We build machine and robot axes, some of them vertical, and need an AC servo motor with a holding brake and a position encoder. The drive and its safety relays stand in the customer's cabinet.

1. Volume: 20,000 a year.
2. Output: 750 W, 2.39 N m continuous at 3000 rpm; 7.16 N m for 3 s; 5000 rpm at most. Supply: three-phase from a 200 V drive, 4.4 A continuous.
3. Rotor inertia with brake: at most 0.9 kg cm². Cogging: at most 2% of rated torque.
4. Mounting: 80 mm square flange, spigot 70 h7 and 3 mm high, four 7 mm holes on a 90 mm circle. The M6 screws go in from the motor's side.
5. Shaft: 16 h6, tip 40 mm in front of the flange face, open keyway 5 wide, 3 deep and 30 long, M5 thread in the end.
6. Shaft loads: 392 N radial, 5 mm from the tip; 147 N thrust either way.
7. Size: at most 210 mm behind the flange face and inside the flange's square, labels and cable outlets aside. Outlets may reach 56 mm from the axis. Mass: at most 4.8 kg.
8. Brake: holds rated torque with the power off; opens on 24 V DC less 10%, hot; takes at most 10 W.
9. Encoder: 13 bits a turn, serial over RS-485, 5 V supply, no backlash to the shaft.
10. Connection: M23 couplings with outside thread, 6 pins for power and brake, 17 for the encoder, on leads of at least 200 mm.
11. Surroundings: full continuous output in air of 40 °C, bolted to an aluminium plate 250 x 250 x 6 mm. IP55 except at the shaft's opening.
12. We are a medium-sized motor works with machining, winding, press, moulding, paint and electronics shops. Foundries, forges, extruders, sintering firms, sheet-metal shops and component dealers supply the rest.

The designer's answer:

**What the loads ask of shaft and bearings**

The radial load acts 42.5 mm ahead of the front bearing's middle, and the bearings stand 93.5 mm apart. The rear one therefore sees 392 × 42.5 / 93.5 = 178 N and the front one 570 N. Even with the thrust added, a 6204 in front carries less than a fifteenth of its dynamic rating.

Under the radial load the C45 shaft is worst off near the keyway's end. There 9.8 N m on some 323 mm³ of section modulus gives 30 MPa, before the notch raises it. The foot of the 16 mm shoulder sees as much. Even tripled by a notch, that is 90 MPa, against some 250 MPa that C45 bears in rotating bending.

Rearward thrust passes from shaft to front inner ring by the press fit. Its nominal 0.01 mm grips with about 2 kN; 147 N needs under 0.001 mm. The outer ring is clamped between the front bracket's lip and a dished steel plate, through a shim chosen in steps of 0.1 mm. The rear 6202 floats against a 60 N wave washer, so the aluminium body can outgrow the shaft.

**A long, thin rotor**

Torque goes with diameter squared times length, inertia with the fourth power of diameter times length. At equal torque, inertia thus grows with diameter squared. I choose 35 mm across and 60 mm long. The sixteen 7.1 g magnets, with a radius of gyration of 15.8 mm, give 0.28 kg cm², and the steel inside them 0.30. A 45 mm rotor would bring that 0.58 to 0.96 and miss the limit by itself. Rated torque asks for 21 kPa of shear at the rotor's surface, which neodymium magnets give readily.

Twelve slots and eight poles cog every 15 degrees. A skewed stack would cure this but twist the lane for the winding needle. Instead the magnets are crowned and lie in two rows, 7.5 degrees apart, on sintered eight-sided cores. At 5000 rpm a magnet pulls outward with 7.1 g × 15.4 mm × (524 rad/s)² = 30 N, held by glue and glass tape.

**A stator inside the bolt recesses**

The flange screws need open corners along the whole body. With recesses that leave sides 50 mm wide and have R6 inside corners, the outline comes within 37.8 mm of the axis. A 76 mm stator would break through; 72 mm leaves a wall of 1.8 mm.

The frame is a 6063 extrusion, sawn and bored. A die-cast frame loses: even 1 degree of draft over its 89.5 mm moves the wall by 1.6 mm, nearly all there is.

The frame goes on at 150 °C with 0.1 mm of interference, of which about 0.03 mm is left when the motor is 80 K warm. A 3 mm dowel keys the stack.

The 120 laminations are stamped from varnish-coated sheet, as 2.4 million a year pay for a progressive die. Each tooth carries 40 turns of 0.75 mm wire, four coils in series to a phase. Film liners, moulded saddles and wedges keep copper from iron and phase from phase. A ring-shaped board joins the coils in a star.

**Brackets and the way in for the rotor**

Both brackets, the brake housing and the encoder cover are die cast in A380, with machining stock only where they fit. Four M4 x 100 screws clamp the frame between the brackets. At 2.5 kN each and a friction of 0.12 on a 38 mm radius they hold 46 N m, against a peak of 7.16.

The stator bore is 36 mm. The 6202, 35 mm across, passes through it, so the rotor goes in from the front with both bearings already pressed on. A 6203, at 40 mm, would not pass.

**A brake that needs no power to hold**

The brake lies behind the rear bracket. Six springs press the armature and a phenolic friction disc against a fixed plate. Each gives 8.6 N/mm × 4.7 mm = 40 N. Two faces at a mean radius of 23 mm and a friction of 0.35 hold 2 × 0.35 × 240 N × 0.023 m = 3.9 N m.

A 7.8 W coil in a sintered pot opens the 0.2 mm gap. I estimate 380 N of pull when hot on 21.6 V, and 300 N once wear has widened the gap to 0.25 mm.

The disc slides on a square hub with 0.08 mm of play, or 0.7 degrees of lash. That is the price of a disc that runs free when open.

**An encoder that rides on the shaft**

With 2048 lines, each read four times, a turn has 8192 counts. The lines are 48 µm apart, so the slit mask must stand 0.15 mm from the disc.

If the disc sat on the motor shaft and its reader on the body, 158 mm of aluminium would outgrow the steel by 0.11 mm over 60 K and use up most of that gap. The encoder therefore has its own housing and two 686 bearings. A flexible coupling to the motor shaft would add length, twist and a lining-up job. Instead the hollow encoder shaft is drawn into a 1 : 10 taper by an M3 screw, and a 0.3 mm stainless flexure stops the housing from turning while it gives along and across the axis.

**Leads, seals and heat**

The power lead enters a resin-filled outlet, where a crimped ferrule takes its pull. Its cores run unbroken through the rear bracket to the connection board, the earth lug and the brake splices. The encoder lead ends in a second filled outlet, and its wires pass through a grommet in the cover to a plug on the main board.

O-rings of 1 mm cord, squeezed 20%, seal the three joints from the front bracket to the brake housing. Flat nitrile gaskets, squeezed onto hard stops, seal the cover and outlets. The motor bearings have seals that don't rub; I estimate that rubbing ones would add 19 W to a loss of about 112 W.

**Assembly and service**

The wound stator takes the hot frame. The brake, with its wiring, is built onto the rear bracket, the phases are soldered, and the tie screws close the body. Then come rotor, shim and plate. The brake is opened on 24 V while the hub's conical nose finds the disc. Brake housing, encoder and cover follow, and the index angle is stored at the final test.

For service, the cover comes off with four screws, and an M4 screw in the encoder shaft's end, bearing on a loose pin in its bore, forces it off its taper.

**Check against the brief**

- Volume: the processes suit it, but capacity isn't shown and has to be worked out.
- Torque and speed: to be tested. I estimate 2.6 N m at 4.4 A and 7.2 N m at 13.4 A, so the peak has almost no margin and must be tested against the lip seal's drag as well. If that exceeds the 0.04 N m left, as is likely, the stack must grow or the buyer be asked for more than 13.4 A. Back-EMF at 5000 rpm is about 180 V between lines with hot magnets, and more with cold ones, which leaves little for torque there.
- Inertia: met, 0.58 + 0.10 for the rest of the shaft + 0.06 for bearing rings + 0.07 for brake and encoder = 0.81 kg cm², against 0.9. Cogging: to be tested, estimated under 1%.
- Flange and shaft: met, as given. Shaft loads: met for shaft and bearings, by the figures above; the dished plate, which takes 147 + 60 = 207 N forward, is to be tested.
- Size: met, 189.5 mm long (limit 210), with the highest outlet 50.8 mm from the axis (limit 56). Mass: met, 4.3 kg (limit 4.8).
- Brake: holding met at 3.9 N m for 2.39, down to a friction of 0.22, so oil on the disc is a danger: a vertical axis could drop its load. Keeping oil out is missed. Before release the shaft must get a lip seal, ahead of the front bearing; the room for it and its friction heat have to be worked out. Only 3.5 mm lie between that bearing and the spigot's face, and the dished plate and its shim take 2 mm of them. Power met at 7.8 W of 10. Opening when hot: to be tested.
- Encoder: met for 13 bits and no backlash. The serial link and 5 V supply are to be tested, as the main board's circuit isn't drawn; it must be before release.
- Leads: met, about 250 mm for 200, with M23 couplings, outside thread, 6 and 17 pins.
- Heat: missed on a bare plate, to be tested on a blackened one. On a blackened plate I estimate 118 °C in the winding and 98 °C at the encoder. A bare plate adds 11 to 16 K, so the encoder can reach 98 + 16 = 114 °C. Types rated to 105 °C would miss that by 9 K, so the encoder's plug and socket and both leads' jackets are rated to 125 °C. That leaves them 11 K for the lip seal's share, but the detector and emitter, rated to 120 °C, only 6 K. Whether these ratings cover that share has to be checked, and so do the nitrile seals, the potting and the encoder's other parts at that heat. Nitrile is usually good to 100 °C, so its seals must become HNBR or FKM. Until then full output on a bare plate stays missed; the buyer must be asked whether it may be blackened.
- IP55: to be tested. As drawn, the shaft has no lip seal, so oil or dust can reach the front bearing.

Two more weak spots are mine. The frame's thin corners carry the shrink fit and are still to be tested. The fit puts about 97 MPa on the frame on average and more there, against 170 MPa at yield, so that peak must be worked out first. The winding has no temperature sensor, so the drive must work out the heat from the current; whether it can is a question for the buyer.

design.py (build123d, millimetres) builds the pieces and their assembly, and ends with product, the parts list, where each made piece names the folder of its shop programs. Its other words: bodies: what moves as one, the first standing still; joins: how the copies of a body hold; joints: a tree, each at 0 in the pose drawn; after: joints that move first; flexible: thin and springy; stops: copies that meet at the end of a range; springs: their two ends; cables: drawn only; order: each copy with the way it comes from, and how far; show: about six seconds of the product at work; in_place: wound, tied or threaded where it sits; yearly: how many are made in a year; spec: the ratings, loads, sizes and flows of such a product; drives: what moves each axis; tools: tool points with their payload. Part 1 of 3:

FILE: design.py
"""AC servo motor: 750 W, 200 V, 2.39 N m at 3000 rpm, 80 mm flange, 24 V holding brake, 13-bit serial encoder."""

from functools import cache
from math import atan2, cos, degrees, radians, sin, sqrt, tan

from build123d import *

# A piece's z runs along the shaft, rearward, and its y is up. A size named ..._AT is a distance behind the flange face.

# Body
BODY, RIB, RECESS_R, EDGE_R = 80, 50, 6, 2.5  # across flats, width of each side, radii of the corner recesses
FRAME_AT, REAR_AT, HOUSING_AT, JOINT_AT, END_AT = 14.5, 104, 111, 155.5, 189.5
CORNER = (35, 20)  # screws in the corners of the sides
SEAM, LEAD = 0.3, 0.5  # edge break at a seam, lead-in of a bore
STOCK = 0.5  # on the machined faces of castings
DRAFT, CORE_DRAFT, CAST_R, MOULD_R = 1.5, 3, 0.6, 0.4
PILOT, PILOT_PLAY = 3.5, 0.05  # the pilots of the body joints
CORD, GROOVE_FROM, GROOVE_WIDTH, GROOVE_DEPTH = 1, 1, 1.4, 0.8  # their O-rings, squeezed 20 %
GASKET, GASKET_GAP = 0.8, 0.6  # nitrile of 50 Shore A, squeezed 25 % under the cover and the power outlet
PITCH = {2: 0.4, 2.5: 0.45, 3: 0.5, 4: 0.7, 5: 0.8}
CLEAR = {2: 2.2, 2.5: 2.9, 3: 3.4, 4: 4.5}
POINT = 140  # drill point

# Front bracket: the 80 mm servo flange, with a 70 h7 spigot and four 7 mm holes on a 90 mm circle
FLANGE, FLANGE_R, BOLT_CIRCLE, BOLT_HOLE = 8, 8, 90, 7
SPIGOT_D, SPIGOT, WELL_D, WELL = 70, 3, 66, 3.5
PLATE_CIRCLE, PLATE_ANGLES, PLATE_THREAD = 58.5, (90, 210, 330), 6.5
FRONT_BEARING, FRONT_BEARING_AT, FRONT_LIP_D = (20, 47, 14), 0.5, 41  # 6204
FRONT_POCKET, FRONT_WEB_AT, FRONT_RIBS = (53, 66.6), 6.5, (30, 150, 270)
TIE_THREAD, SIDE_CORE = 9, (36.8, 13)

# Front plate and the shim under it
PLATE_D, PLATE_T, PLATE_HOLE, DISH, DISH_FLAT_D, DISH_R = 65.4, 1, 21, 5, 43.6, 3
SHIM_D, SHIM_BORE = 43.5, 38  # chosen in steps of 0.1, so that the plate clamps the outer ring

# Frame and labels
FRAME_LENGTH = REAR_AT - FRAME_AT
SCORE_AT, SCORE_WIDTH, SCORE_DEPTH = 22.5, 0.4, 0.15
STATOR_D, REAR_PILOT_D = 72, 71
PIN, PIN_AT, PIN_NOTCH = (3, 5), 32, (3.1, 1.1)  # the dowel in the underside that keys the stator, and the stack's notch for it
PIN_FIT = 0.02  # its hole is reamed this much under, so that it stays tight and sealed in the hot frame
LABEL_T, TOP_LABEL, TOP_LABEL_AT, SIDE_LABEL, SIDE_LABEL_AT = 0.1, (34, 22), 53, (9, 30), 50

# Stator: 12 slots, one needle-wound coil of 40 turns to a tooth, with 2.5 of creepage from the wire to the iron
SLOTS, SHEETS, SHEET_T, STACK_AT, STATOR_BORE, BOND = 12, 120, 0.5, 28, 36, 0.05
STACK, SLOT_HALF = SHEETS * SHEET_T, 180 / SLOTS
SHRINK_FIT = 0.1  # the frame goes on at 150 C; 0.03 is left when the motor is 80 K warm, which holds over 200 N m
TOOTH, SLOT_MOUTH, SHOE_FROM, SHOE_TO, SLOT_FLOOR, SLOT_R = 5.4, 2.2, 18.8, 19.8, 32.4, 1
PEG_RADIUS, PEG_HOLE, PEG_D, PEG = 33.2, 1.6, 1.5, 2
LINER_T, LINER_PAST, LINER_LIP, LINER_LIP_R = 0.25, 2.3, 1.55, 0.5
COIL_FROM, NEEDLE_LANE, WIRE, TAIL = 20.7, SLOT_MOUTH, 0.75, (3.6, 27.8)
WEDGE_T, WEDGE_HEAD, WEDGE_FROM = NEEDLE_LANE - 2 * BOND, 4, 19.1
CAP_T, CAP_R, CAP_DRAFT = 3, 0.7, 0.6
CAP_INNER, CAP_OUTER = (18.9, COIL_FROM, TOOTH, 6), (32.7, 34.1, 12, 7.8)  # walls: from, to, width, height
RING_BOARD_D, RING_BOARD_BORE, BOARD_T, TAIL_HOLE, TERMINAL_HOLE = 69, 43, 1.6, 1, 1.3
RING_BOARD_AT = STACK_AT + STACK + CAP_OUTER[3]
TERMINAL_RADIUS, TERMINAL_ANGLES = 25, (173, 203, 233)  # U, V, W

# Shaft: 16 h6 with a keyway for a 5 x 5 key (JIS B 1301) and an M5 end hole
SHAFT_D, SHAFT_OUT, SHOULDER_AT, TIP_CHAMFER, SHOULDER_R = 16, 40, -4, 0.7, 0.8
KEYWAY, KEYWAY_DEPTH, KEYWAY_LENGTH, KEYWAY_ANGLE = 5, 3, 30, 191
END_THREAD, END_THREAD_DEPTH, END_SINK = 5, 8, 6.2
COLLAR_D, REAR_COLLAR_D, NECK_D, SHAFT_END_D, SHAFT_END_AT = 25, 19, 14, 10, 152
BEARING_FIT, PRESS_FIT, SLIP_FIT, RELIEF, RELIEF_DEPTH = 0.01, 0.03, 0.02, 1.5, 0.25
CLIP_GROOVE_D, CLIP_GROOVE, CLIP_EDGE = 11.5, 1.1, 1.6  # for a circlip DIN 471 12 x 1
TAPER_D, TAPER, TAPER_SOCKET, TAPER_THREAD = 5.9, 1 / 10, 5.5, 6  # the socket for the encoder's shaft, with an M3 thread under it

# Rotor: 8 poles in two rows. Crowned magnets, and rows staggered by half a cogging period, leave 0.02 N m of cogging
POLES, ROWS, CORE_FLATS, CORE_BORE, WRAP_T = 8, 2, 28, 20, 0.2
MAGNET_WIDTH, MAGNET_D, MAGNET_R, STAGGER = 11.2, 34.6, 11, 7.5
ROW = STACK / ROWS

# Rear bracket
REAR_T = HOUSING_AT - REAR_AT
REAR_BEARING, REAR_BEARING_AT, REAR_BOSS_D, REAR_LIP_D = (15, 35, 11), 95.5, 40.6, 26  # 6202
REAR_POCKET_D, REAR_WEB, REAR_RIBS, TIE_SINK_D, TIE_SINK = 65, 3, (120, 240), 7.5, 4.2
WAVE_D, WAVE_BORE, WAVE_T, WAVE_HIGH = 34.6, 29, 0.4, 1.7  # 60 N at this height, 3 high when free
EARTH_RADIUS, EARTH_TURN, EARTH_FACE_D, EARTH_FACE = 26.5, 98, 8, 0.3  # the lug lies on a spot face that stays bare
LEAD_RADIUS, LEAD_HOLE = 23, 3.5
WIRE_SLOT, WIRE_SLOT_DEPTH, OUTLET_PAD = (7.2, 4), 13.5, 24  # for the power lead's cores, in a milled pad under the outlet

# Brake
BRAKE_D, BRAKE_PILOT_D, BRAKE_STEP, BRAKE_BORE, BRAKE_LENGTH = 66, 64, 4, 22, 25
POT_INNER_D, POT_OUTER_D, POT_FLOOR, POTTING = 36, 50, 4, 1
BRAKE_CIRCLE, MOUNT_ANGLES, SPACER_ANGLES, SPRINGS = 58, (60, 180, 300), (0, 120, 240), 6
MOUNT_SINK_D, MOUNT_SINK, SPACER_THREAD = 6, 6.5, 6
SPRING_D, SPRING_WIRE, SPRING_COILS, SPRING_FREE, SPRING_POCKET_D, SPRING_POCKET = 5.5, 1, 13, 22.9, 5.8, 18
AIR_GAP, BRAKE_PLATE_T, BRAKE_PLATE_BORE, LINING_T, SPACER_D = 0.2, 3.8, 27, 4, 5
SPACER = AIR_GAP + BRAKE_PLATE_T + LINING_T
GUIDE_NOTCH, DRIVER_NOTCH = 5.2, 6.4
LINING_D, LINING_BORE, LINING_RELIEF, LINING_LEAD = 52, 40, 0.4, 0.4
HUB, HUB_R, HUB_BORE, HUB_LENGTH, HUB_AT, HUB_NOSE_D, HUB_NOSE = 20, 3, 12, 10.5, 135.5, 17.4, 4.5
HUB_PLAY = 0.08  # in the disc's broached hole: 0.7 degrees of lash
KEY, KEY_LENGTH, KEY_SUNK, KEY_RISE = 4, 10, 2.5, 1.8  # DIN 6885 A 4 x 4 x 10
POLE_AT = HOUSING_AT + BRAKE_LENGTH

# Brake housing
HOUSING_LENGTH, HOUSING_DRAFT, HOUSING_WALL, HOUSING_SEAT = JOINT_AT - HOUSING_AT, 0.7, 3.5, 4
CORNER_CORE_D, CORNER_CORE, SINK_D, SINK, COVER_THREAD = 6.8, 33, 6.2, 5, 7
COVER_PILOT_D, COVER_PILOT_BORE, COVER_PILOT = 68, 63, 2.5
WALL_HUB_D, WALL_HUB, WALL_BORE, POST_D, POST_CIRCLE, POST_ANGLES, POST_THREAD = 24, 7, 18, 7, 59, (60, 240), 7

# Encoder: it rides on the shaft's end by a taper, and a flexure keeps it from turning
ENCODER_AT, ENCODER_T, ENCODER_D, ENCODER_BOSS_D, ENCODER_BOSS, ENCODER_PAD, PAD_D = 166, 4, 52, 17.4, 13, 2, 7
ENCODER_BEARING, ENCODER_LIP_D, BEARING_BOND = (6, 13, 5), 10, 0.02  # two 686; the rear one is bonded, the front one slides
ENCODER_SPACER, ENCODER_WAVE = (8, 6.1, 5), (12.6, 10, 0.2, 0.8)  # the washer gives 15 N at this height, and is 1.2 high when free
ENCODER_FACE_AT = ENCODER_AT + ENCODER_T
ENCODER_BEARINGS_AT = (ENCODER_FACE_AT - 2 * ENCODER_BEARING[2] - ENCODER_SPACER[2], ENCODER_FACE_AT - ENCODER_BEARING[2])
ENCODER_SHAFT_AT, ENCODER_SHAFT_END_AT, FORCING_THREAD = SHAFT_END_AT - TAPER_SOCKET + LEAD, 182, 5  # an M4 screw forces it off its taper
FLEXURE, FLEXURE_T, FLEXURE_HOLE, FLEXURE_BEAM, FLEXURE_SLOT, FLEXURE_CORNER = (48, 40), 0.3, 21, 1, 1.5, 4
FLEXURE_AT = ENCODER_AT - ENCODER_PAD - FLEXURE_T
DISC_D, DISC_T, DISC_BORE, DISC_PLAY, DISC_FLANGE_D, DISC_FLANGE_T, TRACK = 36, 1, 8, 0.2, 16, 1.6, 15.5
SENSOR_BOARD_T, SENSOR_BOARD, SENSOR_BOARD_R, SENSOR_SCREW = 1, (24, 10), 23.6, (9, -18.3)  # width, distance from the axis
DETECTOR, DETECTOR_T, MASK_T, MASK_GAP = 4, 1, 0.4, 0.15  # light within 2 degrees blurs the lines, 48 um apart, by 10 um
DISC_AT = ENCODER_FACE_AT + SENSOR_BOARD_T + DETECTOR_T + MASK_T + MASK_GAP
HEADER_Y, HEADER_PINS, HEADER_PITCH, HEADER_HOLE, HEADER_WIDTH, HEADER_SOCKET = -21.9, 8, 1.27, 0.65, 2.1, 4.3
DUST_RING_BORE, DUST_RING_WALL, DUST_RING, DUST_BOSS_D, DUST_CIRCLE, DUST_DRAFT = 48, 1.6, 10.5, 6, 46, 1
BRIDGE, BRIDGE_T, HOLDER_D, HOLDER, EMITTER_SINK = 5, 2, 10, 5, 2
EMITTER_D, EMITTER_LENGTH, EMITTER_FLANGE, EMITTER_LEGS = 6.5, 5, (7.2, 1), 2.54
MAIN_BOARD_D, MAIN_BOARD_BORE, MAIN_BOARD_AT, SOCKET_Y = 53, 8.6, ENCODER_FACE_AT + DUST_RING, 17

# Encoder cover
COVER_AT = JOINT_AT + GASKET_GAP
COVER_LENGTH, COVER_INSET, COVER_EDGE, COVER_POCKET, COVER_POCKET_R = END_AT - COVER_AT, 0.5, 0.8, 9, 3.3
COVER_WALL, COVER_BACK, COVER_CORE_DRAFT, COVER_BOSS_D, COVER_CORE_D, COVER_STOP_R = 3, 2.2, 1.8, 10.4, 5.6, 43
COVER_RIB, COVER_RIB_TO, COVER_RIB_FROM, SIGNAL_THREAD = 5, 31, 3, 5.5
WINDOW_D, BUSH_BORE, BUSH_LENGTH, BUSH_FLANGE, BUSH_GRIP = 7.5, 5.6, 4.3, (9.2, 1), 0.2  # the window for the wires, and its grommet

# Cable outlets and leads
POWER_BLOCK_AT, POWER_BLOCK, POWER_CROWN, POWER_EAVES, POWER_RIDGE, POWER_R, POWER_EDGE = 89.5, (19.5, 27), 10.8, 9.2, 11, 1, 0.5
POWER_SLOPE_FROM, POWER_STEP, POWER_SEAT, POWER_SCREW, POWER_LEAD, POWER_LEAD_HIGH, OUTLET_DRAFT = 15, 6.2, 6.9, (6.7, 18), 7, 4.5, 1
OUTLET_WALL, POWER_BOSS_D, POWER_THREAD, POWER_GASKET, RESIN_GAP = 1.2, 6, 6.5, (16.4, 10), 0.3
NOTCH_LEAN = 4  # the flanks of the lead's notch, along which the mould's halves shut on each other
JACKET_GRIP, FERRULE, FERRULE_LENGTH, FERRULE_FROM = 11, 8, 4, 5.5  # the length of jacket in the resin, and the ring crimped on it
CORE_D, CORE_STEP, CORE_BEND, SLEEVE_WALL, SLEEVE_BEND, SLEEVE_END = 1.5, 1.55, 5.3, 0.25, 40, 8.5  # the cores and their sleeve
OUTLET_WASHER, OUTLET_LOCK_WASHER = (5, 2.7, 0.5), (5.1, 2.6, 0.6)  # ISO 7092 M2.5, and DIN 127 B M2.5 pressed flat
SIGNAL_BLOCK_AT, SIGNAL_BLOCK, SIGNAL_HIGH, SIGNAL_R, SIGNAL_EDGE = 162.5, (21, 13), 7, 2, 1
SIGNAL_SEAT, SIGNAL_SCREW, SIGNAL_POCKET, SIGNAL_LEAD = 3.7, 7.5, 5.4, 5.5
SIGNAL_ROOM, SIGNAL_ROOM_HIGH, SIGNAL_BOSS_D, SIGNAL_STOP = (17.6, 9.8), 2.5, 5.4, 1.2
SIGNAL_GASKET, SIGNAL_GAP = 1.5, 1.15  # thicker than the others, as it lies on a cast face; squeezed 23 %

# Couplings, with the M23 x 1 outside thread
M23, M23_THREAD, M23_METAL, M23_BORE, M23_INSERT_AT = 23, 10, 16.5, 20, 11
M23_D, M23_COLLAR, M23_BAND, M23_CAP_D, M23_RING, M23_LENGTH, M23_FLATS = 26.5, 13, 5, 24.6, 2, 50, 24
POWER_POSE = ((49, 57.5), 29.5, 46, 8)
SIGNAL_POSE = ((52.5, 90.5), 28, 0, 15)


def polar(radius, angle):
    return radius * cos(radians(angle)), radius * sin(radians(angle))


def lean(depth, angle):
    return depth * tan(radians(angle))


def pinwheel(x, y):
    return [(x, y), (-y, x), (-x, -y), (y, -x)]


def round_about(diameter, angles):
    return [polar(diameter / 2, a) for a in angles]


def level(points, z):
    return [(x, y, z) for x, y in points]


TIE_SPOTS = pinwheel(-CORNER[0], CORNER[1])  # tie screws, and the cover's screws behind them
HOUSING_SPOTS = pinwheel(*CORNER)  # the brake housing's screws
BOLT_SPOTS = round_about(BOLT_CIRCLE, range(45, 360, 90))
PLATE_SPOTS = round_about(PLATE_CIRCLE, PLATE_ANGLES)
MOUNT_SPOTS = round_about(BRAKE_CIRCLE, MOUNT_ANGLES)
SPACER_SPOTS = round_about(BRAKE_CIRCLE, SPACER_ANGLES)
SPRING_SPOTS = round_about(BRAKE_CIRCLE, range(30, 360, 360 // SPRINGS))
POST_SPOTS = round_about(POST_CIRCLE, POST_ANGLES)
PAD_SPOTS = round_about(FLEXURE[1] - FLEXURE_BEAM, [a + 90 for a in POST_ANGLES])
DUST_SPOTS = round_about(DUST_CIRCLE, range(45, 360, 90))
SENSOR_SPOTS = [(side * SENSOR_SCREW[0], SENSOR_SCREW[1]) for side in (-1, 1)]
HEADER_SPOTS = [((k - (HEADER_PINS - 1) / 2) * HEADER_PITCH, HEADER_Y) for k in range(HEADER_PINS)]
EMITTER_SPOTS = [(side * EMITTER_LEGS / 2, -TRACK) for side in (-1, 1)]
TERMINAL_SPOTS = round_about(2 * TERMINAL_RADIUS, TERMINAL_ANGLES)
TOOTH_ANGLES = [k * 360 / SLOTS for k in range(SLOTS)]


def tail_spot(tooth_angle, side):
    """Where a coil's start (side -1) or end (side 1) meets the connection board."""
    along, across = polar(TAIL[1], tooth_angle), polar(side * TAIL[0], tooth_angle + 90)
    return along[0] + across[0], along[1] + across[1]


# Shared sketches and features
def body_outline(inset=0.0):
    half, side = BODY / 2 - inset, RIB / 2 - inset
    with BuildSketch() as outline:
        Rectangle(2 * half, 2 * side)
        Rectangle(2 * side, 2 * half)
        if inset < EDGE_R - 1:
            edge = EDGE_R - inset
        else:
            edge = EDGE_R
        fillet([v for v in outline.vertices() if max(abs(v.X), abs(v.Y)) > half - 1], edge)
        fillet([v for v in outline.vertices() if max(abs(v.X), abs(v.Y)) < side + 0.1], RECESS_R + inset)
    return outline.sketch


def disc(diameter, at=(0, 0)):
    with BuildSketch() as circle, Locations(at):
        Circle(diameter / 2)
    return circle.sketch


def drafted(sketch, start, end, angle):
    """The sketch extruded from the level start to the level end, narrowing by the angle."""
    with BuildPart() as prism:
        for face in sketch.faces():
            extrude(face if face.normal_at().Z > 0 else -face, abs(end - start), taper=angle)
        if end < start:
            mirror(about=Plane.XY, mode=Mode.REPLACE)
    return Pos(0, 0, start) * prism.part


def section(points):
    """Half a section through the axis, from (radius, z) points."""
    with BuildSketch(Plane.XZ) as half:
        with BuildLine():
            Polyline(points, close=True)
        make_face()
    return half.sketch


def drilled(diameter, depth, sink=0.0):
    """A drilled hole with its point, down from z = 0; sink is the diameter of its countersink."""
    r, mouth = diameter / 2, max(sink, diameter) / 2
    top = [(mouth, 0), (r, r - mouth)] if sink else [(r, 0)]
    with BuildPart() as hole:
        revolve(section([(0, 0), *top, (r, -depth), (0, -depth - r / tan(radians(POINT / 2)))]), Axis.Z)
    return hole.part


def tapped(size, depth, sink=0.0):
    """A blind metric thread, down from z = 0, with its core hole two pitches deeper."""
    with BuildPart() as hole:
        add(drilled(size - PITCH[size], depth + 2 * PITCH[size]))
        mouth = [(sink / 2, 0), (size / 2, (size - sink) / 2)] if sink else [(size / 2, 0)]
        revolve(section([(0, 0), *mouth, (size / 2, -depth), (0, -depth)]), Axis.Z)
    return hole.part


def hollow_edges(part, *skip):
    """The edges where two faces meet in an inside corner, but for those at the levels to skip."""
    normals = {}
    for face in part.faces():
        for edge in face.edges():
            normals.setdefault(edge, []).append(face.normal_at(edge @ 0.5))
    corners = [(edge, n[0] - n[-1]) for edge, n in normals.items() if round((edge @ 0.5).Z, 2) not in skip]
    return [edge for edge, across in corners if across.length > 0.3 and part.is_inside(edge @ 0.5 + across * 0.05)]


def pilot_contour(bore, shoulder, way):
    """A pilot for that bore, from its tip to its shoulder."""
    r, tip = (bore - PILOT_PLAY) / 2, shoulder + way * PILOT
    return [(r - SEAM, tip), (r, tip - way * SEAM), (r, shoulder)]


def groove_contour(bore, shoulder, way):
    near, far = shoulder + way * GROOVE_FROM, shoulder + way * (GROOVE_FROM + GROOVE_WIDTH)
    return [(bore / 2, near), (bore / 2 - GROOVE_DEPTH, near), (bore / 2 - GROOVE_DEPTH, far), (bore / 2, far)]


def outside(contour, way):
    """All that lies outside and beyond a turned contour, which runs from the axis outward."""
    beyond = contour[0][1] + way * 3 * STOCK
    return section([(contour[0][0], beyond), *contour, (BODY, contour[-1][1]), (BODY, beyond)])


def inside(contour):
    return section([(0, contour[0][1]), *contour, (0, contour[-1][1])])


# Front bracket
FRONT_SEAT_END = FRONT_BEARING_AT + FRONT_BEARING[2]
FRONT_END = FRAME_AT + PILOT
SPIGOT_CONTOUR = [(WELL_D / 2 - 2, -SPIGOT), (SPIGOT_D / 2 - SEAM, -SPIGOT), (SPIGOT_D / 2, SEAM - SPIGOT), (SPIGOT_D / 2, 0)]
WELL_CONTOUR = [(WELL_D / 2 + SEAM, -SPIGOT), (WELL_D / 2, SEAM - SPIGOT), (WELL_D / 2, WELL), (FRONT_BEARING[1] / 2 + LEAD, WELL),
                (FRONT_BEARING[1] / 2, WELL + LEAD), (FRONT_BEARING[1] / 2, FRONT_SEAT_END), (FRONT_LIP_D / 2, FRONT_SEAT_END), (FRONT_LIP_D / 2, FRONT_END)]
FRONT_PILOT_CONTOUR = [(FRONT_LIP_D / 2 - 2, FRONT_END), *pilot_contour(STATOR_D, FRAME_AT, 1)]


@cache
def front_bracket_casting():
    with BuildPart() as casting:
        with BuildSketch(mode=Mode.PRIVATE) as flange:
            RectangleRounded(BODY, BODY, FLANGE_R)
        add(drafted(flange.sketch, FLANGE, -STOCK, DRAFT))
        add(drafted(body_outline(), FLANGE, FRAME_AT + STOCK, DRAFT))
        add(drafted(disc(SPIGOT_D + 2.5 * STOCK), -STOCK, -SPIGOT - STOCK, CORE_DRAFT))
        add(drafted(disc(STATOR_D + 2.5 * STOCK), FRAME_AT + STOCK, FRONT_END + STOCK, CORE_DRAFT))
        add(drafted(disc(WELL_D - STOCK), -SPIGOT - STOCK, WELL - STOCK, CORE_DRAFT + 1), mode=Mode.SUBTRACT)
        add(drafted(disc(FRONT_BEARING[1] - STOCK), WELL - STOCK, FRONT_SEAT_END - STOCK, CORE_DRAFT), mode=Mode.SUBTRACT)
        add(drafted(disc(FRONT_LIP_D - STOCK), FRONT_SEAT_END - STOCK, FRONT_END + STOCK, CORE_DRAFT + 2), mode=Mode.SUBTRACT)
        with BuildSketch(mode=Mode.PRIVATE) as pockets:  # between the screw bosses and ribs
            Circle(FRONT_POCKET[1] / 2)
            Circle(FRONT_POCKET[0] / 2, mode=Mode.SUBTRACT)
            for angles, width in ((PLATE_ANGLES, 5), (FRONT_RIBS, 2.5)):
                for angle in angles:
                    Rectangle(BODY, width, rotation=angle, align=(Align.MIN, Align.CENTER), mode=Mode.SUBTRACT)
            fillet(pockets.vertices(), 2)
        add(drafted(pockets.sketch, FRONT_END + STOCK, FRONT_WEB_AT, CORE_DRAFT), mode=Mode.SUBTRACT)
        for spot in HOUSING_SPOTS:  # cores in the four corners without a screw
            add(drafted(disc(5.5, spot), FRAME_AT + STOCK, WELL, CORE_DRAFT), mode=Mode.SUBTRACT)
        for spot in TIE_SPOTS + pinwheel(*SIDE_CORE) + pinwheel(-SIDE_CORE[0], SIDE_CORE[1]):  # leads for the drill, and cores beside them
            add(drafted(disc(3.2, spot), FRAME_AT + STOCK, FRAME_AT - TIE_THREAD, 2), mode=Mode.SUBTRACT)
        for spot in BOLT_SPOTS:
            add(drafted(disc(BOLT_HOLE - STOCK, spot), -STOCK, FLANGE, CORE_DRAFT), mode=Mode.SUBTRACT)
        fillet(hollow_edges(casting.part, FLANGE), CAST_R)
    return casting.part


def make_front_bracket():
    with BuildPart() as bracket:
        add(front_bracket_casting())
        revolve(outside(SPIGOT_CONTOUR, -1), Axis.Z, mode=Mode.SUBTRACT)
        revolve(outside(FRONT_PILOT_CONTOUR, 1), Axis.Z, mode=Mode.SUBTRACT)
        revolve(inside(WELL_CONTOUR), Axis.Z, mode=Mode.SUBTRACT)
        revolve(section(groove_contour(STATOR_D, FRAME_AT, 1)), Axis.Z, mode=Mode.SUBTRACT)
        with Locations(*BOLT_SPOTS):
            add(drilled(BOLT_HOLE, FLANGE, BOLT_HOLE + 2 * SEAM), rotation=(180, 0, 0), mode=Mode.SUBTRACT)
        with Locations(*level(PLATE_SPOTS, WELL)):
            add(tapped(3, PLATE_THREAD), rotation=(180, 0, 0), mode=Mode.SUBTRACT)
        with Locations(*level(TIE_SPOTS, FRAME_AT)):
            add(tapped(4, TIE_THREAD), mode=Mode.SUBTRACT)
    return bracket.part


def dish_line(offset, rim):
    """The front plate's face, or a line at offset behind it, from the axis to the rim."""
    flat, foot = DISH_FLAT_D / 2, DISH - PLATE_T - DISH_R
    with BuildLine() as line:
        top = Line((0, offset - DISH), (flat, offset - DISH))
        crown = JernArc(top @ 1, (1, 0), DISH_R - offset, 90)
        root = JernArc(crown @ 1, (0, 1), foot + offset, -90)
        Line(root @ 1, (rim, offset - PLATE_T))
    return line.line


def make_front_plate():
    with BuildPart() as plate:
        with BuildSketch(Plane.XZ):
            with BuildLine():
                add(dish_line(0, PLATE_D / 2))
                add(dish_line(PLATE_T, PLATE_D / 2))
                Line((0, -DISH), (0, PLATE_T - DISH))
                Line((PLATE_D / 2, -PLATE_T), (PLATE_D / 2, 0))
            make_face()
        revolve(axis=Axis.Z)
        Hole(PLATE_HOLE / 2)
        with Locations(*PLATE_SPOTS):
            Hole(CLEAR[3] / 2)
    return plate.part


SHIM_AT = WELL - DISH + PLATE_T
SHIM_T = round(FRONT_BEARING_AT - SHIM_AT, 2)


def tube(outer, inner, length):
    with BuildPart() as ring:
        with BuildSketch():
            Circle(outer / 2)
            Circle(inner / 2, mode=Mode.SUBTRACT)
        extrude(amount=length)
    return ring.part


def make_bearing_shim():
    return tube(SHIM_D, SHIM_BORE, SHIM_T)


# Frame
STACK_STOP = STACK_AT + STACK - FRAME_AT
FRAME_CONTOUR = [(STATOR_D / 2 + LEAD, 0), (STATOR_D / 2, LEAD), (STATOR_D / 2, STACK_STOP), (REAR_PILOT_D / 2, STACK_STOP),
                 (REAR_PILOT_D / 2, FRAME_LENGTH - LEAD), (REAR_PILOT_D / 2 + LEAD, FRAME_LENGTH)]


def frame_profile():
    with BuildSketch() as profile:
        add(body_outline())
        Circle(REAR_PILOT_D / 2 - STOCK, mode=Mode.SUBTRACT)
        with Locations(*TIE_SPOTS, *HOUSING_SPOTS):
            Circle(CLEAR[4] / 2, mode=Mode.SUBTRACT)
    return profile.sketch


def make_frame():
    with BuildPart() as frame:
        extrude(frame_profile(), FRAME_LENGTH)
        ends = frame.faces().filter_by(Plane.XY)
        chamfer([e for f in ends for e in f.outer_wire().edges()], SEAM)
        revolve(inside(FRAME_CONTOUR), Axis.Z, mode=Mode.SUBTRACT)
        with BuildSketch(Plane.XY.offset(SCORE_AT - FRAME_AT)):
            Rectangle(2 * BODY, 2 * BODY)
            add(body_outline(SCORE_DEPTH), mode=Mode.SUBTRACT)
        extrude(amount=SCORE_WIDTH, mode=Mode.SUBTRACT)
        with Locations((0, -BODY / 2, PIN_AT - FRAME_AT)):
            add(drilled(PIN[0] - PIN_FIT, PIN[1], PIN[0] + 2 * SEAM), rotation=(90, 0, 0), mode=Mode.SUBTRACT)
    return frame.part


def label(size):
    with BuildPart() as film:
        with BuildSketch():
            RectangleRounded(*size, 1)
        extrude(amount=LABEL_T)
    return film.part


def make_rating_label():
    return label(TOP_LABEL)


def make_side_label():
    return label(SIDE_LABEL)


# Stator
def flank(y, inset=0.0):
    """Half the width of a slot that is centred on the y axis."""
    return lean(y, SLOT_HALF) - (TOOTH / 2 + inset) / cos(radians(SLOT_HALF))


SLOT_SIDE = [(SLOT_MOUTH / 2, STATOR_BORE / 2 - 1), (SLOT_MOUTH / 2, SHOE_FROM), (flank(SHOE_TO), SHOE_TO), (flank(SLOT_FLOOR), SLOT_FLOOR)]


SHOE_SLOPE = degrees(atan2(SHOE_TO - SHOE_FROM, flank(SHOE_TO) - SLOT_MOUTH / 2))
LINER_LENGTH = STACK + 2 * LINER_PAST


def mirrored(side):
    return [*side, *[(-x, y) for x, y in side[::-1] if x]]


def slot_outline():
    with BuildSketch() as slot:
        Polygon(*mirrored(SLOT_SIDE), align=None)
        fillet(slot.vertices().group_by(Axis.Y)[-1], SLOT_R)
    return slot.sketch


def make_lamination():
    with BuildPart() as lamination:
        with BuildSketch():
            Circle((STATOR_D + SHRINK_FIT) / 2)
            Circle(STATOR_BORE / 2, mode=Mode.SUBTRACT)
            with PolarLocations(0, SLOTS, SLOT_HALF):
                add(slot_outline(), mode=Mode.SUBTRACT)
            with PolarLocations(PEG_RADIUS, SLOTS):
                Circle(PEG_HOLE / 2, mode=Mode.SUBTRACT)
            with Locations((0, -STATOR_D / 2)):
                RectangleRounded(PIN_NOTCH[0], 2 * PIN_NOTCH[1], SEAM, mode=Mode.SUBTRACT)
        extrude(amount=SHEET_T)
    return lamination.part


def slot_room(inset=0.0):
    """A slot with its shoes run on until they meet, or what is left of it inside a layer that thick."""
    with BuildSketch() as room:
        Polygon(*mirrored([(0, SHOE_FROM - lean(SLOT_MOUTH / 2, SHOE_SLOPE)), *SLOT_SIDE[2:]]), align=None)
        fillet(room.vertices().group_by(Axis.Y)[1], LINER_LIP_R)
        fillet(room.vertices().group_by(Axis.Y)[-1], SLOT_R)
        if inset:
            offset(amount=-inset)
    return room.sketch


def make_slot_liner():
    """Its lips lie on the shoes, and stop short of the needle's lane."""
    tip = Vector(SLOT_SIDE[2]) - Vector(polar(LINER_LIP, SHOE_SLOPE))
    square = Vector(polar(2 * LINER_T, SHOE_SLOPE + 90))
    with BuildPart() as liner:
        with BuildSketch():
            add(slot_room())
            add(slot_room(LINER_T), mode=Mode.SUBTRACT)
            Polygon(*mirrored([SLOT_SIDE[0], *[(p.X, p.Y) for p in (tip - square, tip + square)]]), align=None, mode=Mode.SUBTRACT)
        extrude(amount=LINER_LENGTH)
    return liner.part


def make_slot_wedge():
    """Its head shuts the slot's mouth, and its blade fills the needle's lane between two phases. Its x runs along the slot."""
    blade, head, top = WEDGE_T / 2, WEDGE_HEAD / 2, SLOT_FLOOR - LINER_T - BOND
    side = [(blade, WEDGE_FROM), (head, WEDGE_FROM + lean(head - blade, SHOE_SLOPE)), (head, COIL_FROM), (blade, COIL_FROM), (blade, top)]
    with BuildPart() as wedge:
        with BuildSketch(Plane.ZY):
            Polygon(*mirrored(side), align=None)
        extrude(amount=LINER_LENGTH / 2, both=True)
        with BuildSketch(Plane.XZ) as nose:
            Rectangle(LINER_LENGTH, 2 * WEDGE_HEAD)
            chamfer(nose.vertices(), WEDGE_HEAD - blade + LEAD)
        extrude(amount=-SLOT_FLOOR, mode=Mode.INTERSECT)
    return wedge.part


def make_tooth_insulator():
    with BuildPart() as cap:
        with BuildSketch(Plane.XZ.offset(-CAP_INNER[1] + LEAD)) as saddle:
            Rectangle(TOOTH, CAP_T, align=(Align.CENTER, Align.MIN))
            fillet(saddle.vertices().group_by(Axis.Y)[-1], CAP_R)
        extrude(amount=CAP_INNER[1] - CAP_OUTER[0] - 2 * LEAD)
        for near, far, width, height in (CAP_INNER, CAP_OUTER):
            with BuildSketch(mode=Mode.PRIVATE) as wall, Locations((0, (near + far) / 2)):
                Rectangle(width, far - near)
            add(drafted(wall.sketch, 0, height, CAP_DRAFT))
        add(drafted(disc(PEG_D, (0, PEG_RADIUS)), 0, -PEG, DRAFT))
    return cap.part


def make_coil():
    """Each side fills its half of the lined slot up to the needle's lane: 33 mm2, of which the enamelled turns take 26."""
    with BuildSketch(Plane.XY.offset(STACK / 2)) as side:
        with Locations(Rot(0, 0, -SLOT_HALF)):
            add(slot_room(LINER_T))
            with Locations((-NEEDLE_LANE / 2, 0)):
                Rectangle(BODY, 2 * BODY, align=(Align.MIN, Align.CENTER), mode=Mode.SUBTRACT)
        Rectangle(BODY, 2 * COIL_FROM, mode=Mode.SUBTRACT)
    with BuildSketch(Plane.XZ.offset(-COIL_FROM)) as first_turn, Locations((0, STACK / 2)):
        RectangleRounded(TOOTH + 2 * LINER_T, STACK + 2 * CAP_T, CAP_R)
    with BuildPart() as coil:
        sweep(side.sketch, first_turn.sketch.wire())
        with BuildSketch(Plane.XY.offset(STACK + CAP_T + LEAD)), Locations((-TAIL[0], TAIL[1]), TAIL):
            Circle(WIRE / 2)
        extrude(amount=CAP_OUTER[3] + BOARD_T - CAP_T)
    return coil.part


def make_connection_board():
    with BuildPart() as board:
        add(tube(RING_BOARD_D, RING_BOARD_BORE, BOARD_T))
        with Locations(*[tail_spot(a, side) for a in TOOTH_ANGLES for side in (-1, 1)]):
            Hole(TAIL_HOLE / 2)
        with Locations(*TERMINAL_SPOTS):
            Hole(TERMINAL_HOLE / 2)
    return board.part


# Shaft and rotor; its z is 0 at the flange face
REAR_SEAT_END = REAR_BEARING_AT + REAR_BEARING[2] + 1
HUB_END = HUB_AT + HUB_LENGTH
HUB_SEAT_END = HUB_END + CLIP_GROOVE + CLIP_EDGE
SHAFT_STEPS = [  # diameter, from, to, whether it is ground
    (SHAFT_D, -SHAFT_OUT, SHOULDER_AT, True),
    (FRONT_BEARING[0] + BEARING_FIT, SHOULDER_AT, FRONT_SEAT_END, True),
    (COLLAR_D, FRONT_SEAT_END, STACK_AT, False),
    (CORE_BORE + PRESS_FIT, STACK_AT, STACK_AT + STACK, True),
    (REAR_COLLAR_D, STACK_AT + STACK, REAR_BEARING_AT, False),
    (REAR_BEARING[0] + BEARING_FIT, REAR_BEARING_AT, REAR_SEAT_END, True),
    (NECK_D, REAR_SEAT_END, HUB_AT, False),
    (HUB_BORE - SLIP_FIT, HUB_AT, HUB_SEAT_END, True),
    (SHAFT_END_D, HUB_SEAT_END, SHAFT_END_AT, False)]
SHAFT_RELIEFS = [(FRONT_BEARING[0], FRONT_SEAT_END - RELIEF), (CORE_BORE, STACK_AT), (REAR_BEARING[0], REAR_BEARING_AT), (HUB_BORE, HUB_AT)]
STEP_CHAMFER = 0.2
KEY_AT = HUB_AT + HUB_LENGTH / 2


def taper(station):
    """The radius of the taper between the shaft and the encoder's shaft."""
    return (TAPER_D + (station - SHAFT_END_AT) * TAPER) / 2


SOCKET_FLOOR_AT = SHAFT_END_AT - TAPER_SOCKET
TAPER_CONTOUR = [(taper(SHAFT_END_AT - LEAD) + lean(LEAD, 30), SHAFT_END_AT), *[(taper(z), z) for z in (SHAFT_END_AT - LEAD, SOCKET_FLOOR_AT)]]


def make_shaft():
    with BuildPart() as shaft:
        with BuildSketch(Plane.XZ) as half:
            Polygon((0, -SHAFT_OUT), *[(d / 2, z) for d, start, end, _ in SHAFT_STEPS for z in (start, end)], (0, SHAFT_END_AT), align=None)

            def corner(r, z):
                return half.vertices().sort_by_distance((r, z, 0))[0]

            chamfer(corner(SHAFT_D / 2, -SHAFT_OUT), TIP_CHAMFER)
            fillet(corner(SHAFT_D / 2, SHOULDER_AT), SHOULDER_R)
            chamfer(corner(FRONT_BEARING[0] / 2, SHOULDER_AT), LEAD)
            chamfer(corner(COLLAR_D / 2, FRONT_SEAT_END), STEP_CHAMFER)
            for d, _, end, ground in SHAFT_STEPS[2:]:
                chamfer(corner(d / 2, end), LEAD if ground else STEP_CHAMFER)
            for d, z in SHAFT_RELIEFS:
                with Locations((d / 2 - RELIEF_DEPTH, z)):
                    Rectangle(2 * RELIEF_DEPTH, RELIEF, align=Align.MIN, mode=Mode.SUBTRACT)
            with Locations((CLIP_GROOVE_D / 2, HUB_END)):
                Rectangle(1, CLIP_GROOVE, align=Align.MIN, mode=Mode.SUBTRACT)
        revolve(axis=Axis.Z)
        with BuildSketch(Plane.YZ.offset(SHAFT_D / 2 - KEYWAY_DEPTH)), Locations((0, -SHAFT_OUT)):
            SlotCenterToCenter(2 * KEYWAY_LENGTH, KEYWAY, rotation=90)
        extrude(amount=2 * KEYWAY_DEPTH, mode=Mode.SUBTRACT)
        with BuildSketch(Plane.YZ.offset(HUB_BORE / 2 - KEY_SUNK)), Locations((0, KEY_AT)):
            SlotOverall(KEY_LENGTH, KEY, rotation=90)
        extrude(amount=KEY, mode=Mode.SUBTRACT)
        revolve(inside(TAPER_CONTOUR), Axis.Z, mode=Mode.SUBTRACT)
        with Locations((0, 0, SOCKET_FLOOR_AT)):
            add(tapped(3, TAPER_THREAD), mode=Mode.SUBTRACT)
        with Locations((0, 0, -SHAFT_OUT)):
            add(tapped(END_THREAD, END_THREAD_DEPTH, END_SINK), rotation=(180, 0, 0), mode=Mode.SUBTRACT)
    return shaft.part


def core_outline():
    with BuildSketch() as outline:
        RegularPolygon(CORE_FLATS / 2, POLES, major_radius=False, rotation=180 / POLES)
    return outline.sketch


def bore_contour(diameter, length):
    return [(diameter / 2 + LEAD, 0), (diameter / 2, LEAD), (diameter / 2, length - LEAD), (diameter / 2 + LEAD, length)]


def make_rotor_core():
    with BuildPart() as core:
        extrude(core_outline(), ROW)
        revolve(inside(bore_contour(CORE_BORE, ROW)), Axis.Z, mode=Mode.SUBTRACT)
    return core.part


def make_magnet():
    with BuildPart() as magnet:
        with BuildSketch():
            with Locations((MAGNET_D / 2 - MAGNET_R, 0)):
                Circle(MAGNET_R)
            with Locations((CORE_FLATS / 2, 0)):
                Rectangle(MAGNET_D, MAGNET_WIDTH, align=(Align.MIN, Align.CENTER), mode=Mode.INTERSECT)
        extrude(amount=ROW)
    return magnet.part


def make_magnet_wrap():
    """Drawn tight over the crowns of one row."""
    with BuildPart() as wrap:
        with BuildSketch():
            for radius, mode in ((MAGNET_R + WRAP_T, Mode.ADD), (MAGNET_R, Mode.SUBTRACT)):
                offset(RegularPolygon(MAGNET_D / 2 - MAGNET_R, POLES, mode=Mode.PRIVATE), radius, mode=mode)
        extrude(amount=ROW)
    return wrap.part


# Rear bracket
REAR_BOSS_END = REAR_BEARING_AT - REAR_AT
WAVE_SEAT = REAR_BOSS_END + REAR_BEARING[2] + WAVE_HIGH
REAR_FRONT_CONTOUR = [(REAR_BOSS_D / 2 + 2, -PILOT), *pilot_contour(REAR_PILOT_D, 0, -1)]
REAR_BACK_CONTOUR = [(BRAKE_PILOT_D / 2 - 2, REAR_T + PILOT), *pilot_contour(REAR_PILOT_D, REAR_T, 1)]
REAR_SEAT_CONTOUR = [(REAR_BEARING[1] / 2 + LEAD, REAR_BOSS_END), (REAR_BEARING[1] / 2, REAR_BOSS_END + LEAD), (REAR_BEARING[1] / 2, WAVE_SEAT),
                     (REAR_LIP_D / 2, WAVE_SEAT), (REAR_LIP_D / 2, REAR_T)]
BRAKE_SEAT_CONTOUR = [(BRAKE_PILOT_D / 2 + LEAD, REAR_T + PILOT), (BRAKE_PILOT_D / 2, REAR_T + PILOT - LEAD), (BRAKE_PILOT_D / 2, REAR_T)]
POWER_SCREW_Z = POWER_BLOCK_AT + POWER_SCREW[1] - REAR_AT


@cache
def rear_bracket_casting():
    with BuildPart() as casting:
        with BuildSketch(mode=Mode.PRIVATE) as rim:
            add(body_outline())
            with Locations((0, BODY / 2)):  # the pad that is milled for the power outlet
                Trapezoid(OUTLET_PAD, STOCK, 15, align=(Align.CENTER, Align.MIN))
        for end in (-STOCK, REAR_T + STOCK):
            add(drafted(rim.sketch, REAR_T / 2, end, DRAFT))
        add(drafted(disc(REAR_PILOT_D + 2.5 * STOCK), -STOCK, -PILOT - STOCK, CORE_DRAFT))
        add(drafted(disc(REAR_PILOT_D + 2.5 * STOCK), REAR_T + STOCK, REAR_T + PILOT + STOCK, CORE_DRAFT))
        add(drafted(disc(BRAKE_PILOT_D - STOCK), REAR_T + PILOT + STOCK, REAR_T + STOCK, CORE_DRAFT + 2), mode=Mode.SUBTRACT)
        web = REAR_T - REAR_WEB
        add(drafted(disc(REAR_POCKET_D), -PILOT - STOCK, web, CORE_DRAFT + 0.5), mode=Mode.SUBTRACT)
        add(drafted(disc(REAR_BOSS_D + 2 * lean(web - REAR_BOSS_END, CORE_DRAFT)), web, REAR_BOSS_END, CORE_DRAFT))
        for angles, width, top in (((0, *MOUNT_ANGLES), 7.5, 0), (REAR_RIBS, 3, 1)):  # ribs; the wide ones take screws
            for angle in angles:
                with BuildSketch(mode=Mode.PRIVATE) as rib, Locations(polar((REAR_BOSS_D + REAR_POCKET_D) / 4, angle)):
                    Rectangle((REAR_POCKET_D - REAR_BOSS_D) / 2 + 3, width, rotation=angle)
                add(drafted(rib.sketch, web, top, CORE_DRAFT + 2))
        add(drafted(disc(REAR_BEARING[1] - STOCK), REAR_BOSS_END, WAVE_SEAT - STOCK, CORE_DRAFT), mode=Mode.SUBTRACT)
        add(drafted(disc(REAR_LIP_D - STOCK), WAVE_SEAT - STOCK, REAR_T + STOCK, CORE_DRAFT + 2), mode=Mode.SUBTRACT)
        fillet(hollow_edges(casting.part), CAST_R)
    return casting.part


def make_rear_bracket():
    with BuildPart() as bracket:
        add(rear_bracket_casting())
        revolve(outside(REAR_FRONT_CONTOUR, -1), Axis.Z, mode=Mode.SUBTRACT)
        revolve(outside(REAR_BACK_CONTOUR, 1), Axis.Z, mode=Mode.SUBTRACT)
        for contour in (REAR_SEAT_CONTOUR, BRAKE_SEAT_CONTOUR):
            revolve(inside(contour), Axis.Z, mode=Mode.SUBTRACT)
        for shoulder, way in ((0, -1), (REAR_T, 1)):
            revolve(section(groove_contour(REAR_PILOT_D, shoulder, way)), Axis.Z, mode=Mode.SUBTRACT)
        with Locations(*level(TIE_SPOTS, REAR_T)):
            CounterBoreHole(CLEAR[4] / 2, TIE_SINK_D / 2, TIE_SINK)
        with Locations(*HOUSING_SPOTS, *MOUNT_SPOTS, (EARTH_RADIUS, 0)):
            Hole(3 / 2)  # M3
        with Locations((EARTH_RADIUS, 0)):
            Cylinder(EARTH_FACE_D / 2, 2 * EARTH_FACE, mode=Mode.SUBTRACT)
        with Locations((0, LEAD_RADIUS)):
            Hole(LEAD_HOLE / 2)
        top = Plane((0, BODY / 2, POWER_SCREW_Z), x_dir=(1, 0, 0), z_dir=(0, 1, 0))
        with BuildSketch(top):
            Rectangle(OUTLET_PAD, 2 * REAR_T)
        extrude(amount=2 * STOCK, mode=Mode.SUBTRACT)
        with BuildSketch(top):
            SlotOverall(*WIRE_SLOT)
        extrude(amount=-WIRE_SLOT_DEPTH, mode=Mode.SUBTRACT)
        with Locations(*[(side * POWER_SCREW[0], BODY / 2, POWER_SCREW_Z) for side in (-1, 1)]):
            add(tapped(2.5, POWER_THREAD), rotation=(-90, 0, 0), mode=Mode.SUBTRACT)
    return bracket.part


# Brake
BRAKE_PILOT_CONTOUR = [(BRAKE_BORE / 2 - 2, 0), ((BRAKE_PILOT_D - PILOT_PLAY) / 2 - LEAD, 0), ((BRAKE_PILOT_D - PILOT_PLAY) / 2, LEAD), ((BRAKE_PILOT_D - PILOT_PLAY) / 2, BRAKE_STEP)]

def make_brake_magnet():
    with BuildPart() as magnet:
        add(tube(BRAKE_D, BRAKE_BORE, BRAKE_LENGTH))
        with Locations((0, 0, POT_FLOOR)):
            add(tube(POT_OUTER_D, POT_INNER_D, BRAKE_LENGTH), mode=Mode.SUBTRACT)
        revolve(outside(BRAKE_PILOT_CONTOUR, -1), Axis.Z, mode=Mode.SUBTRACT)
        with Locations(*level(MOUNT_SPOTS, BRAKE_LENGTH)):
            CounterBoreHole(CLEAR[3] / 2, MOUNT_SINK_D / 2, MOUNT_SINK)
        with Locations(*level(SPACER_SPOTS, BRAKE_LENGTH)):
            add(tapped(3, SPACER_THREAD), mode=Mode.SUBTRACT)
        with Locations(*level(SPRING_SPOTS, BRAKE_LENGTH)):
            Hole(SPRING_POCKET_D / 2, SPRING_POCKET)
        with Locations((0, LEAD_RADIUS)):
            Hole(LEAD_HOLE / 2, POT_FLOOR)
    return magnet.part


BRAKE_COIL = BRAKE_LENGTH - POT_FLOOR - POTTING - LEAD


def make_brake_coil():
    return tube(POT_OUTER_D - 0.2, POT_INNER_D + 0.2, BRAKE_COIL)


def make_brake_potting():
    return tube(POT_OUTER_D - BOND, POT_INNER_D + BOND, POTTING)


def make_wire_sleeve():
    return tube(LEAD_HOLE - BOND, 2.8, POT_FLOOR + REAR_WEB + LEAD)


def make_brake_spring():
    return tube(SPRING_D, SPRING_D - 2 * SPRING_WIRE, SPRING_POCKET + AIR_GAP)


ARMATURE_NOTCHES = [(a, GUIDE_NOTCH) for a in SPACER_ANGLES] + [(a, DRIVER_NOTCH) for a in MOUNT_ANGLES]
FIXED_NOTCHES = [(a, DRIVER_NOTCH) for a in MOUNT_ANGLES]


def brake_plate(notches, thickness):
    with BuildPart() as plate:
        with BuildSketch():
            Circle(BRAKE_D / 2)
            Circle(BRAKE_PLATE_BORE / 2, mode=Mode.SUBTRACT)
            for angle, width in notches:
                with Locations(polar(BRAKE_D / 2, angle)):
                    SlotCenterToCenter(BRAKE_D - BRAKE_CIRCLE, width, rotation=angle, mode=Mode.SUBTRACT)
        extrude(amount=thickness)
    return plate.part


def make_brake_armature():
    return brake_plate(ARMATURE_NOTCHES, BRAKE_PLATE_T)


def make_brake_plate():
    with BuildPart() as plate:
        add(brake_plate(FIXED_NOTCHES, BRAKE_PLATE_T))
        with Locations(*SPACER_SPOTS):
            Hole(CLEAR[3] / 2)
    return plate.part


def hub_outline(play=0.0, turn=45):
    with BuildSketch() as outline:
        RectangleRounded(HUB + play, HUB + play, HUB_R + play / 2, rotation=turn)
    return outline.sketch


LINING_STOCK = 0.2


def friction_disc_moulding():
    with BuildPart() as lining:
        for end, floor, way in ((-LINING_STOCK, LINING_RELIEF, 1), (LINING_T + LINING_STOCK, LINING_T - LINING_RELIEF, -1)):
            add(drafted(disc(LINING_D), LINING_T / 2, end, DRAFT))
            add(drafted(disc(LINING_BORE), end, floor, 30), mode=Mode.SUBTRACT)
            add(drafted(hub_outline(HUB_PLAY + 2 * LINING_LEAD, 0), floor, floor + way * (LINING_LEAD + LINING_STOCK), 45), mode=Mode.SUBTRACT)
            add(drafted(hub_outline(HUB_PLAY - LINING_STOCK, 0), end, LINING_T / 2, 1), mode=Mode.SUBTRACT)
    return lining.part


def make_friction_disc():
    """Faced on both sides, as its thickness sets the air gap; its hole is broached."""
    with BuildPart() as lining:
        add(friction_disc_moulding())
        split(bisect_by=Plane.XY)
        split(bisect_by=Plane.XY.offset(LINING_T), keep=Keep.BOTTOM)
        extrude(hub_outline(HUB_PLAY, 0), LINING_T, mode=Mode.SUBTRACT)
    return lining.part


def hub_keyway():
    with BuildSketch() as keyway:
        Rectangle(HUB_BORE / 2 + KEY_RISE, KEY, align=(Align.MIN, Align.CENTER))
    return keyway.sketch


HUB_NOSE_CONTOUR = [(HUB_NOSE_D / 2, 0), (HUB_NOSE_D / 2 + HUB_NOSE, HUB_NOSE)]


def make_brake_hub():
    """Its nose is a cone that finds the friction disc's hole from 1.7 off centre."""
    with BuildPart() as hub:
        extrude(hub_outline(), HUB_LENGTH)
        revolve(outside(HUB_NOSE_CONTOUR, -1), Axis.Z, mode=Mode.SUBTRACT)
        revolve(inside(bore_contour(HUB_BORE, HUB_LENGTH)), Axis.Z, mode=Mode.SUBTRACT)
        extrude(hub_keyway(), HUB_LENGTH, mode=Mode.SUBTRACT)
    return hub.part


# Brake housing
POST_TOP = FLEXURE_AT - HOUSING_AT
WALL_FROM = HOUSING_LENGTH - HOUSING_WALL
HOUSING_MOUTH_CONTOUR = [(REAR_PILOT_D / 2 + LEAD, 0), (REAR_PILOT_D / 2, LEAD), (REAR_PILOT_D / 2, HOUSING_SEAT), (REAR_PILOT_D / 2 - 2, HOUSING_SEAT)]
HOUSING_REAR_CONTOUR = [(COVER_PILOT_D / 2 - SEAM, HOUSING_LENGTH + COVER_PILOT), (COVER_PILOT_D / 2, HOUSING_LENGTH + COVER_PILOT - SEAM), (COVER_PILOT_D / 2, HOUSING_LENGTH)]


@cache
def brake_housing_casting():
    back = HOUSING_LENGTH + STOCK
    with BuildPart() as casting:
        add(drafted(body_outline(), -STOCK, back, HOUSING_DRAFT))
        add(drafted(disc(COVER_PILOT_D + 2 * STOCK), back, HOUSING_LENGTH + COVER_PILOT, CORE_DRAFT + 1))
        add(drafted(disc(COVER_PILOT_BORE), HOUSING_LENGTH + COVER_PILOT, back, CORE_DRAFT + 4), mode=Mode.SUBTRACT)
        add(drafted(disc(WALL_HUB_D), back, HOUSING_LENGTH + WALL_HUB, CORE_DRAFT + 2))
        for spot in POST_SPOTS:
            add(drafted(disc(POST_D + 2 * STOCK, spot), back, POST_TOP + STOCK, CORE_DRAFT))
        add(drafted(disc(REAR_PILOT_D - 2 * STOCK), -STOCK, WALL_FROM, DRAFT), mode=Mode.SUBTRACT)
        add(drafted(disc(WALL_BORE - STOCK), WALL_FROM, HOUSING_LENGTH + WALL_HUB, CORE_DRAFT + 0.5), mode=Mode.SUBTRACT)
        for spot in TIE_SPOTS:  # the corners are cored
            add(drafted(disc(CORNER_CORE_D, spot), -STOCK, HOUSING_LENGTH - COVER_THREAD, 1.6), mode=Mode.SUBTRACT)
        for spot in HOUSING_SPOTS:
            add(drafted(disc(CORNER_CORE_D, spot), -STOCK, CORNER_CORE, 2), mode=Mode.SUBTRACT)
            add(drafted(disc(SINK_D - STOCK, spot), back, HOUSING_LENGTH - SINK + STOCK, CORE_DRAFT + 2), mode=Mode.SUBTRACT)
        fillet(hollow_edges(casting.part), CAST_R)
    return casting.part


def make_brake_housing():
    with BuildPart() as housing:
        add(brake_housing_casting())
        with BuildSketch():
            Circle(BODY)
        extrude(amount=-2 * STOCK, mode=Mode.SUBTRACT)
        with BuildSketch(Plane.XY.offset(POST_TOP)):
            Circle(BODY)
        extrude(amount=2 * STOCK, mode=Mode.SUBTRACT)
        revolve(inside(HOUSING_MOUTH_CONTOUR), Axis.Z, mode=Mode.SUBTRACT)
        revolve(outside(HOUSING_REAR_CONTOUR, 1), Axis.Z, mode=Mode.SUBTRACT)
        Hole(WALL_BORE / 2)
        with Locations(*level(TIE_SPOTS, HOUSING_LENGTH)):
            Hole(3 / 2, COVER_THREAD + 1)  # M3
        with Locations(*level(HOUSING_SPOTS, HOUSING_LENGTH)):
            CounterBoreHole(CLEAR[3] / 2, SINK_D / 2, SINK)
        with Locations(*level(POST_SPOTS, POST_TOP)):
            add(tapped(3, POST_THREAD), mode=Mode.SUBTRACT)
    return housing.part


# Encoder
ENCODER_BOSS_END = -ENCODER_BOSS
ENCODER_SEAT_END = ENCODER_BEARINGS_AT[0] - ENCODER_WAVE[3] - ENCODER_AT
ENCODER_BOSS_CONTOUR = [(ENCODER_LIP_D / 2 - 2, ENCODER_BOSS_END), (ENCODER_BOSS_D / 2 - LEAD, ENCODER_BOSS_END),
                        (ENCODER_BOSS_D / 2, ENCODER_BOSS_END + LEAD), (ENCODER_BOSS_D / 2, -ENCODER_PAD)]
ENCODER_SEAT_R, BOND_SEAT_END = (ENCODER_BEARING[1] + BEARING_BOND) / 2, ENCODER_T - ENCODER_BEARING[2] - 1
ENCODER_SEAT_CONTOUR = [(ENCODER_SEAT_R + SEAM, ENCODER_T), (ENCODER_SEAT_R, ENCODER_T - SEAM), (ENCODER_SEAT_R, BOND_SEAT_END),
                        (ENCODER_BEARING[1] / 2, BOND_SEAT_END - LEAD), (ENCODER_BEARING[1] / 2, ENCODER_SEAT_END),
                        (ENCODER_LIP_D / 2, ENCODER_SEAT_END), (ENCODER_LIP_D / 2, ENCODER_BOSS_END)]


@cache
def encoder_housing_casting():
    with BuildPart() as casting:
        add(drafted(disc(ENCODER_D), ENCODER_T + STOCK, 0, CORE_DRAFT))
        add(drafted(disc(ENCODER_BOSS_D + 3 * STOCK), 0, ENCODER_BOSS_END - STOCK, DRAFT))
        for spot in PAD_SPOTS:
            add(drafted(disc(PAD_D, spot), 0, -ENCODER_PAD - STOCK, CORE_DRAFT))
        add(drafted(disc(ENCODER_BEARING[1] - STOCK), ENCODER_T + STOCK, ENCODER_SEAT_END + STOCK, DRAFT + 0.5), mode=Mode.SUBTRACT)
        add(drafted(disc(ENCODER_LIP_D - STOCK), ENCODER_SEAT_END + STOCK, ENCODER_BOSS_END - STOCK, CORE_DRAFT + 3), mode=Mode.SUBTRACT)
        with BuildSketch(mode=Mode.PRIVATE) as relief, Locations((0, HEADER_Y)):  # under the header's solder joints
            SlotOverall(12, 3.6)
        add(drafted(relief.sketch, ENCODER_T + STOCK, ENCODER_T - 1.5, 7), mode=Mode.SUBTRACT)
        fillet(hollow_edges(casting.part, round(ENCODER_SEAT_END + STOCK, 2)), CAST_R)
    return casting.part


def make_encoder_housing():
    with BuildPart() as housing:
        add(encoder_housing_casting())
        with BuildSketch(Plane.XY.offset(ENCODER_T)):
            Circle(BODY)
        extrude(amount=2 * STOCK, mode=Mode.SUBTRACT)
        revolve(outside(ENCODER_BOSS_CONTOUR, -1), Axis.Z, mode=Mode.SUBTRACT)
        revolve(inside(ENCODER_SEAT_CONTOUR), Axis.Z, mode=Mode.SUBTRACT)
        with Locations(*PAD_SPOTS):
            Hole(3 / 2)  # M3
        with Locations(*DUST_SPOTS):
            Hole(2.5 / 2)  # M2.5
        with Locations(*SENSOR_SPOTS):
            Hole(2 / 2)  # M2
    return housing.part


JOURNAL, DISC_SEAT_D, ENCODER_SHAFT_BORE = ENCODER_BEARING[0] - BEARING_BOND, DISC_BORE - DISC_PLAY, 4 - PITCH[4]
ENCODER_SHAFT_CONTOUR = [(r, station - ENCODER_SHAFT_AT) for r, station in (
    (taper(ENCODER_SHAFT_AT) - SEAM, ENCODER_SHAFT_AT), (taper(ENCODER_SHAFT_AT + SEAM), ENCODER_SHAFT_AT + SEAM),
    (JOURNAL / 2, SHAFT_END_AT + (JOURNAL - TAPER_D) / TAPER), (JOURNAL / 2, ENCODER_FACE_AT),
    (DISC_SEAT_D / 2, ENCODER_FACE_AT), (DISC_SEAT_D / 2, DISC_AT - DISC_FLANGE_T),
    (DISC_FLANGE_D / 2, DISC_AT - DISC_FLANGE_T), (DISC_FLANGE_D / 2, DISC_AT),
    (DISC_SEAT_D / 2, DISC_AT), (DISC_SEAT_D / 2, ENCODER_SHAFT_END_AT - SEAM), (DISC_SEAT_D / 2 - SEAM, ENCODER_SHAFT_END_AT))]


def make_encoder_shaft():
    """Hollow, for the screw that draws it into the shaft's taper."""
    with BuildPart() as shaft:
        revolve(inside(ENCODER_SHAFT_CONTOUR), Axis.Z)
        with Locations((0, 0, ENCODER_SHAFT_END_AT - ENCODER_SHAFT_AT)):
            CounterBoreHole(ENCODER_SHAFT_BORE / 2, 4 / 2, FORCING_THREAD)  # M4
    return shaft.part
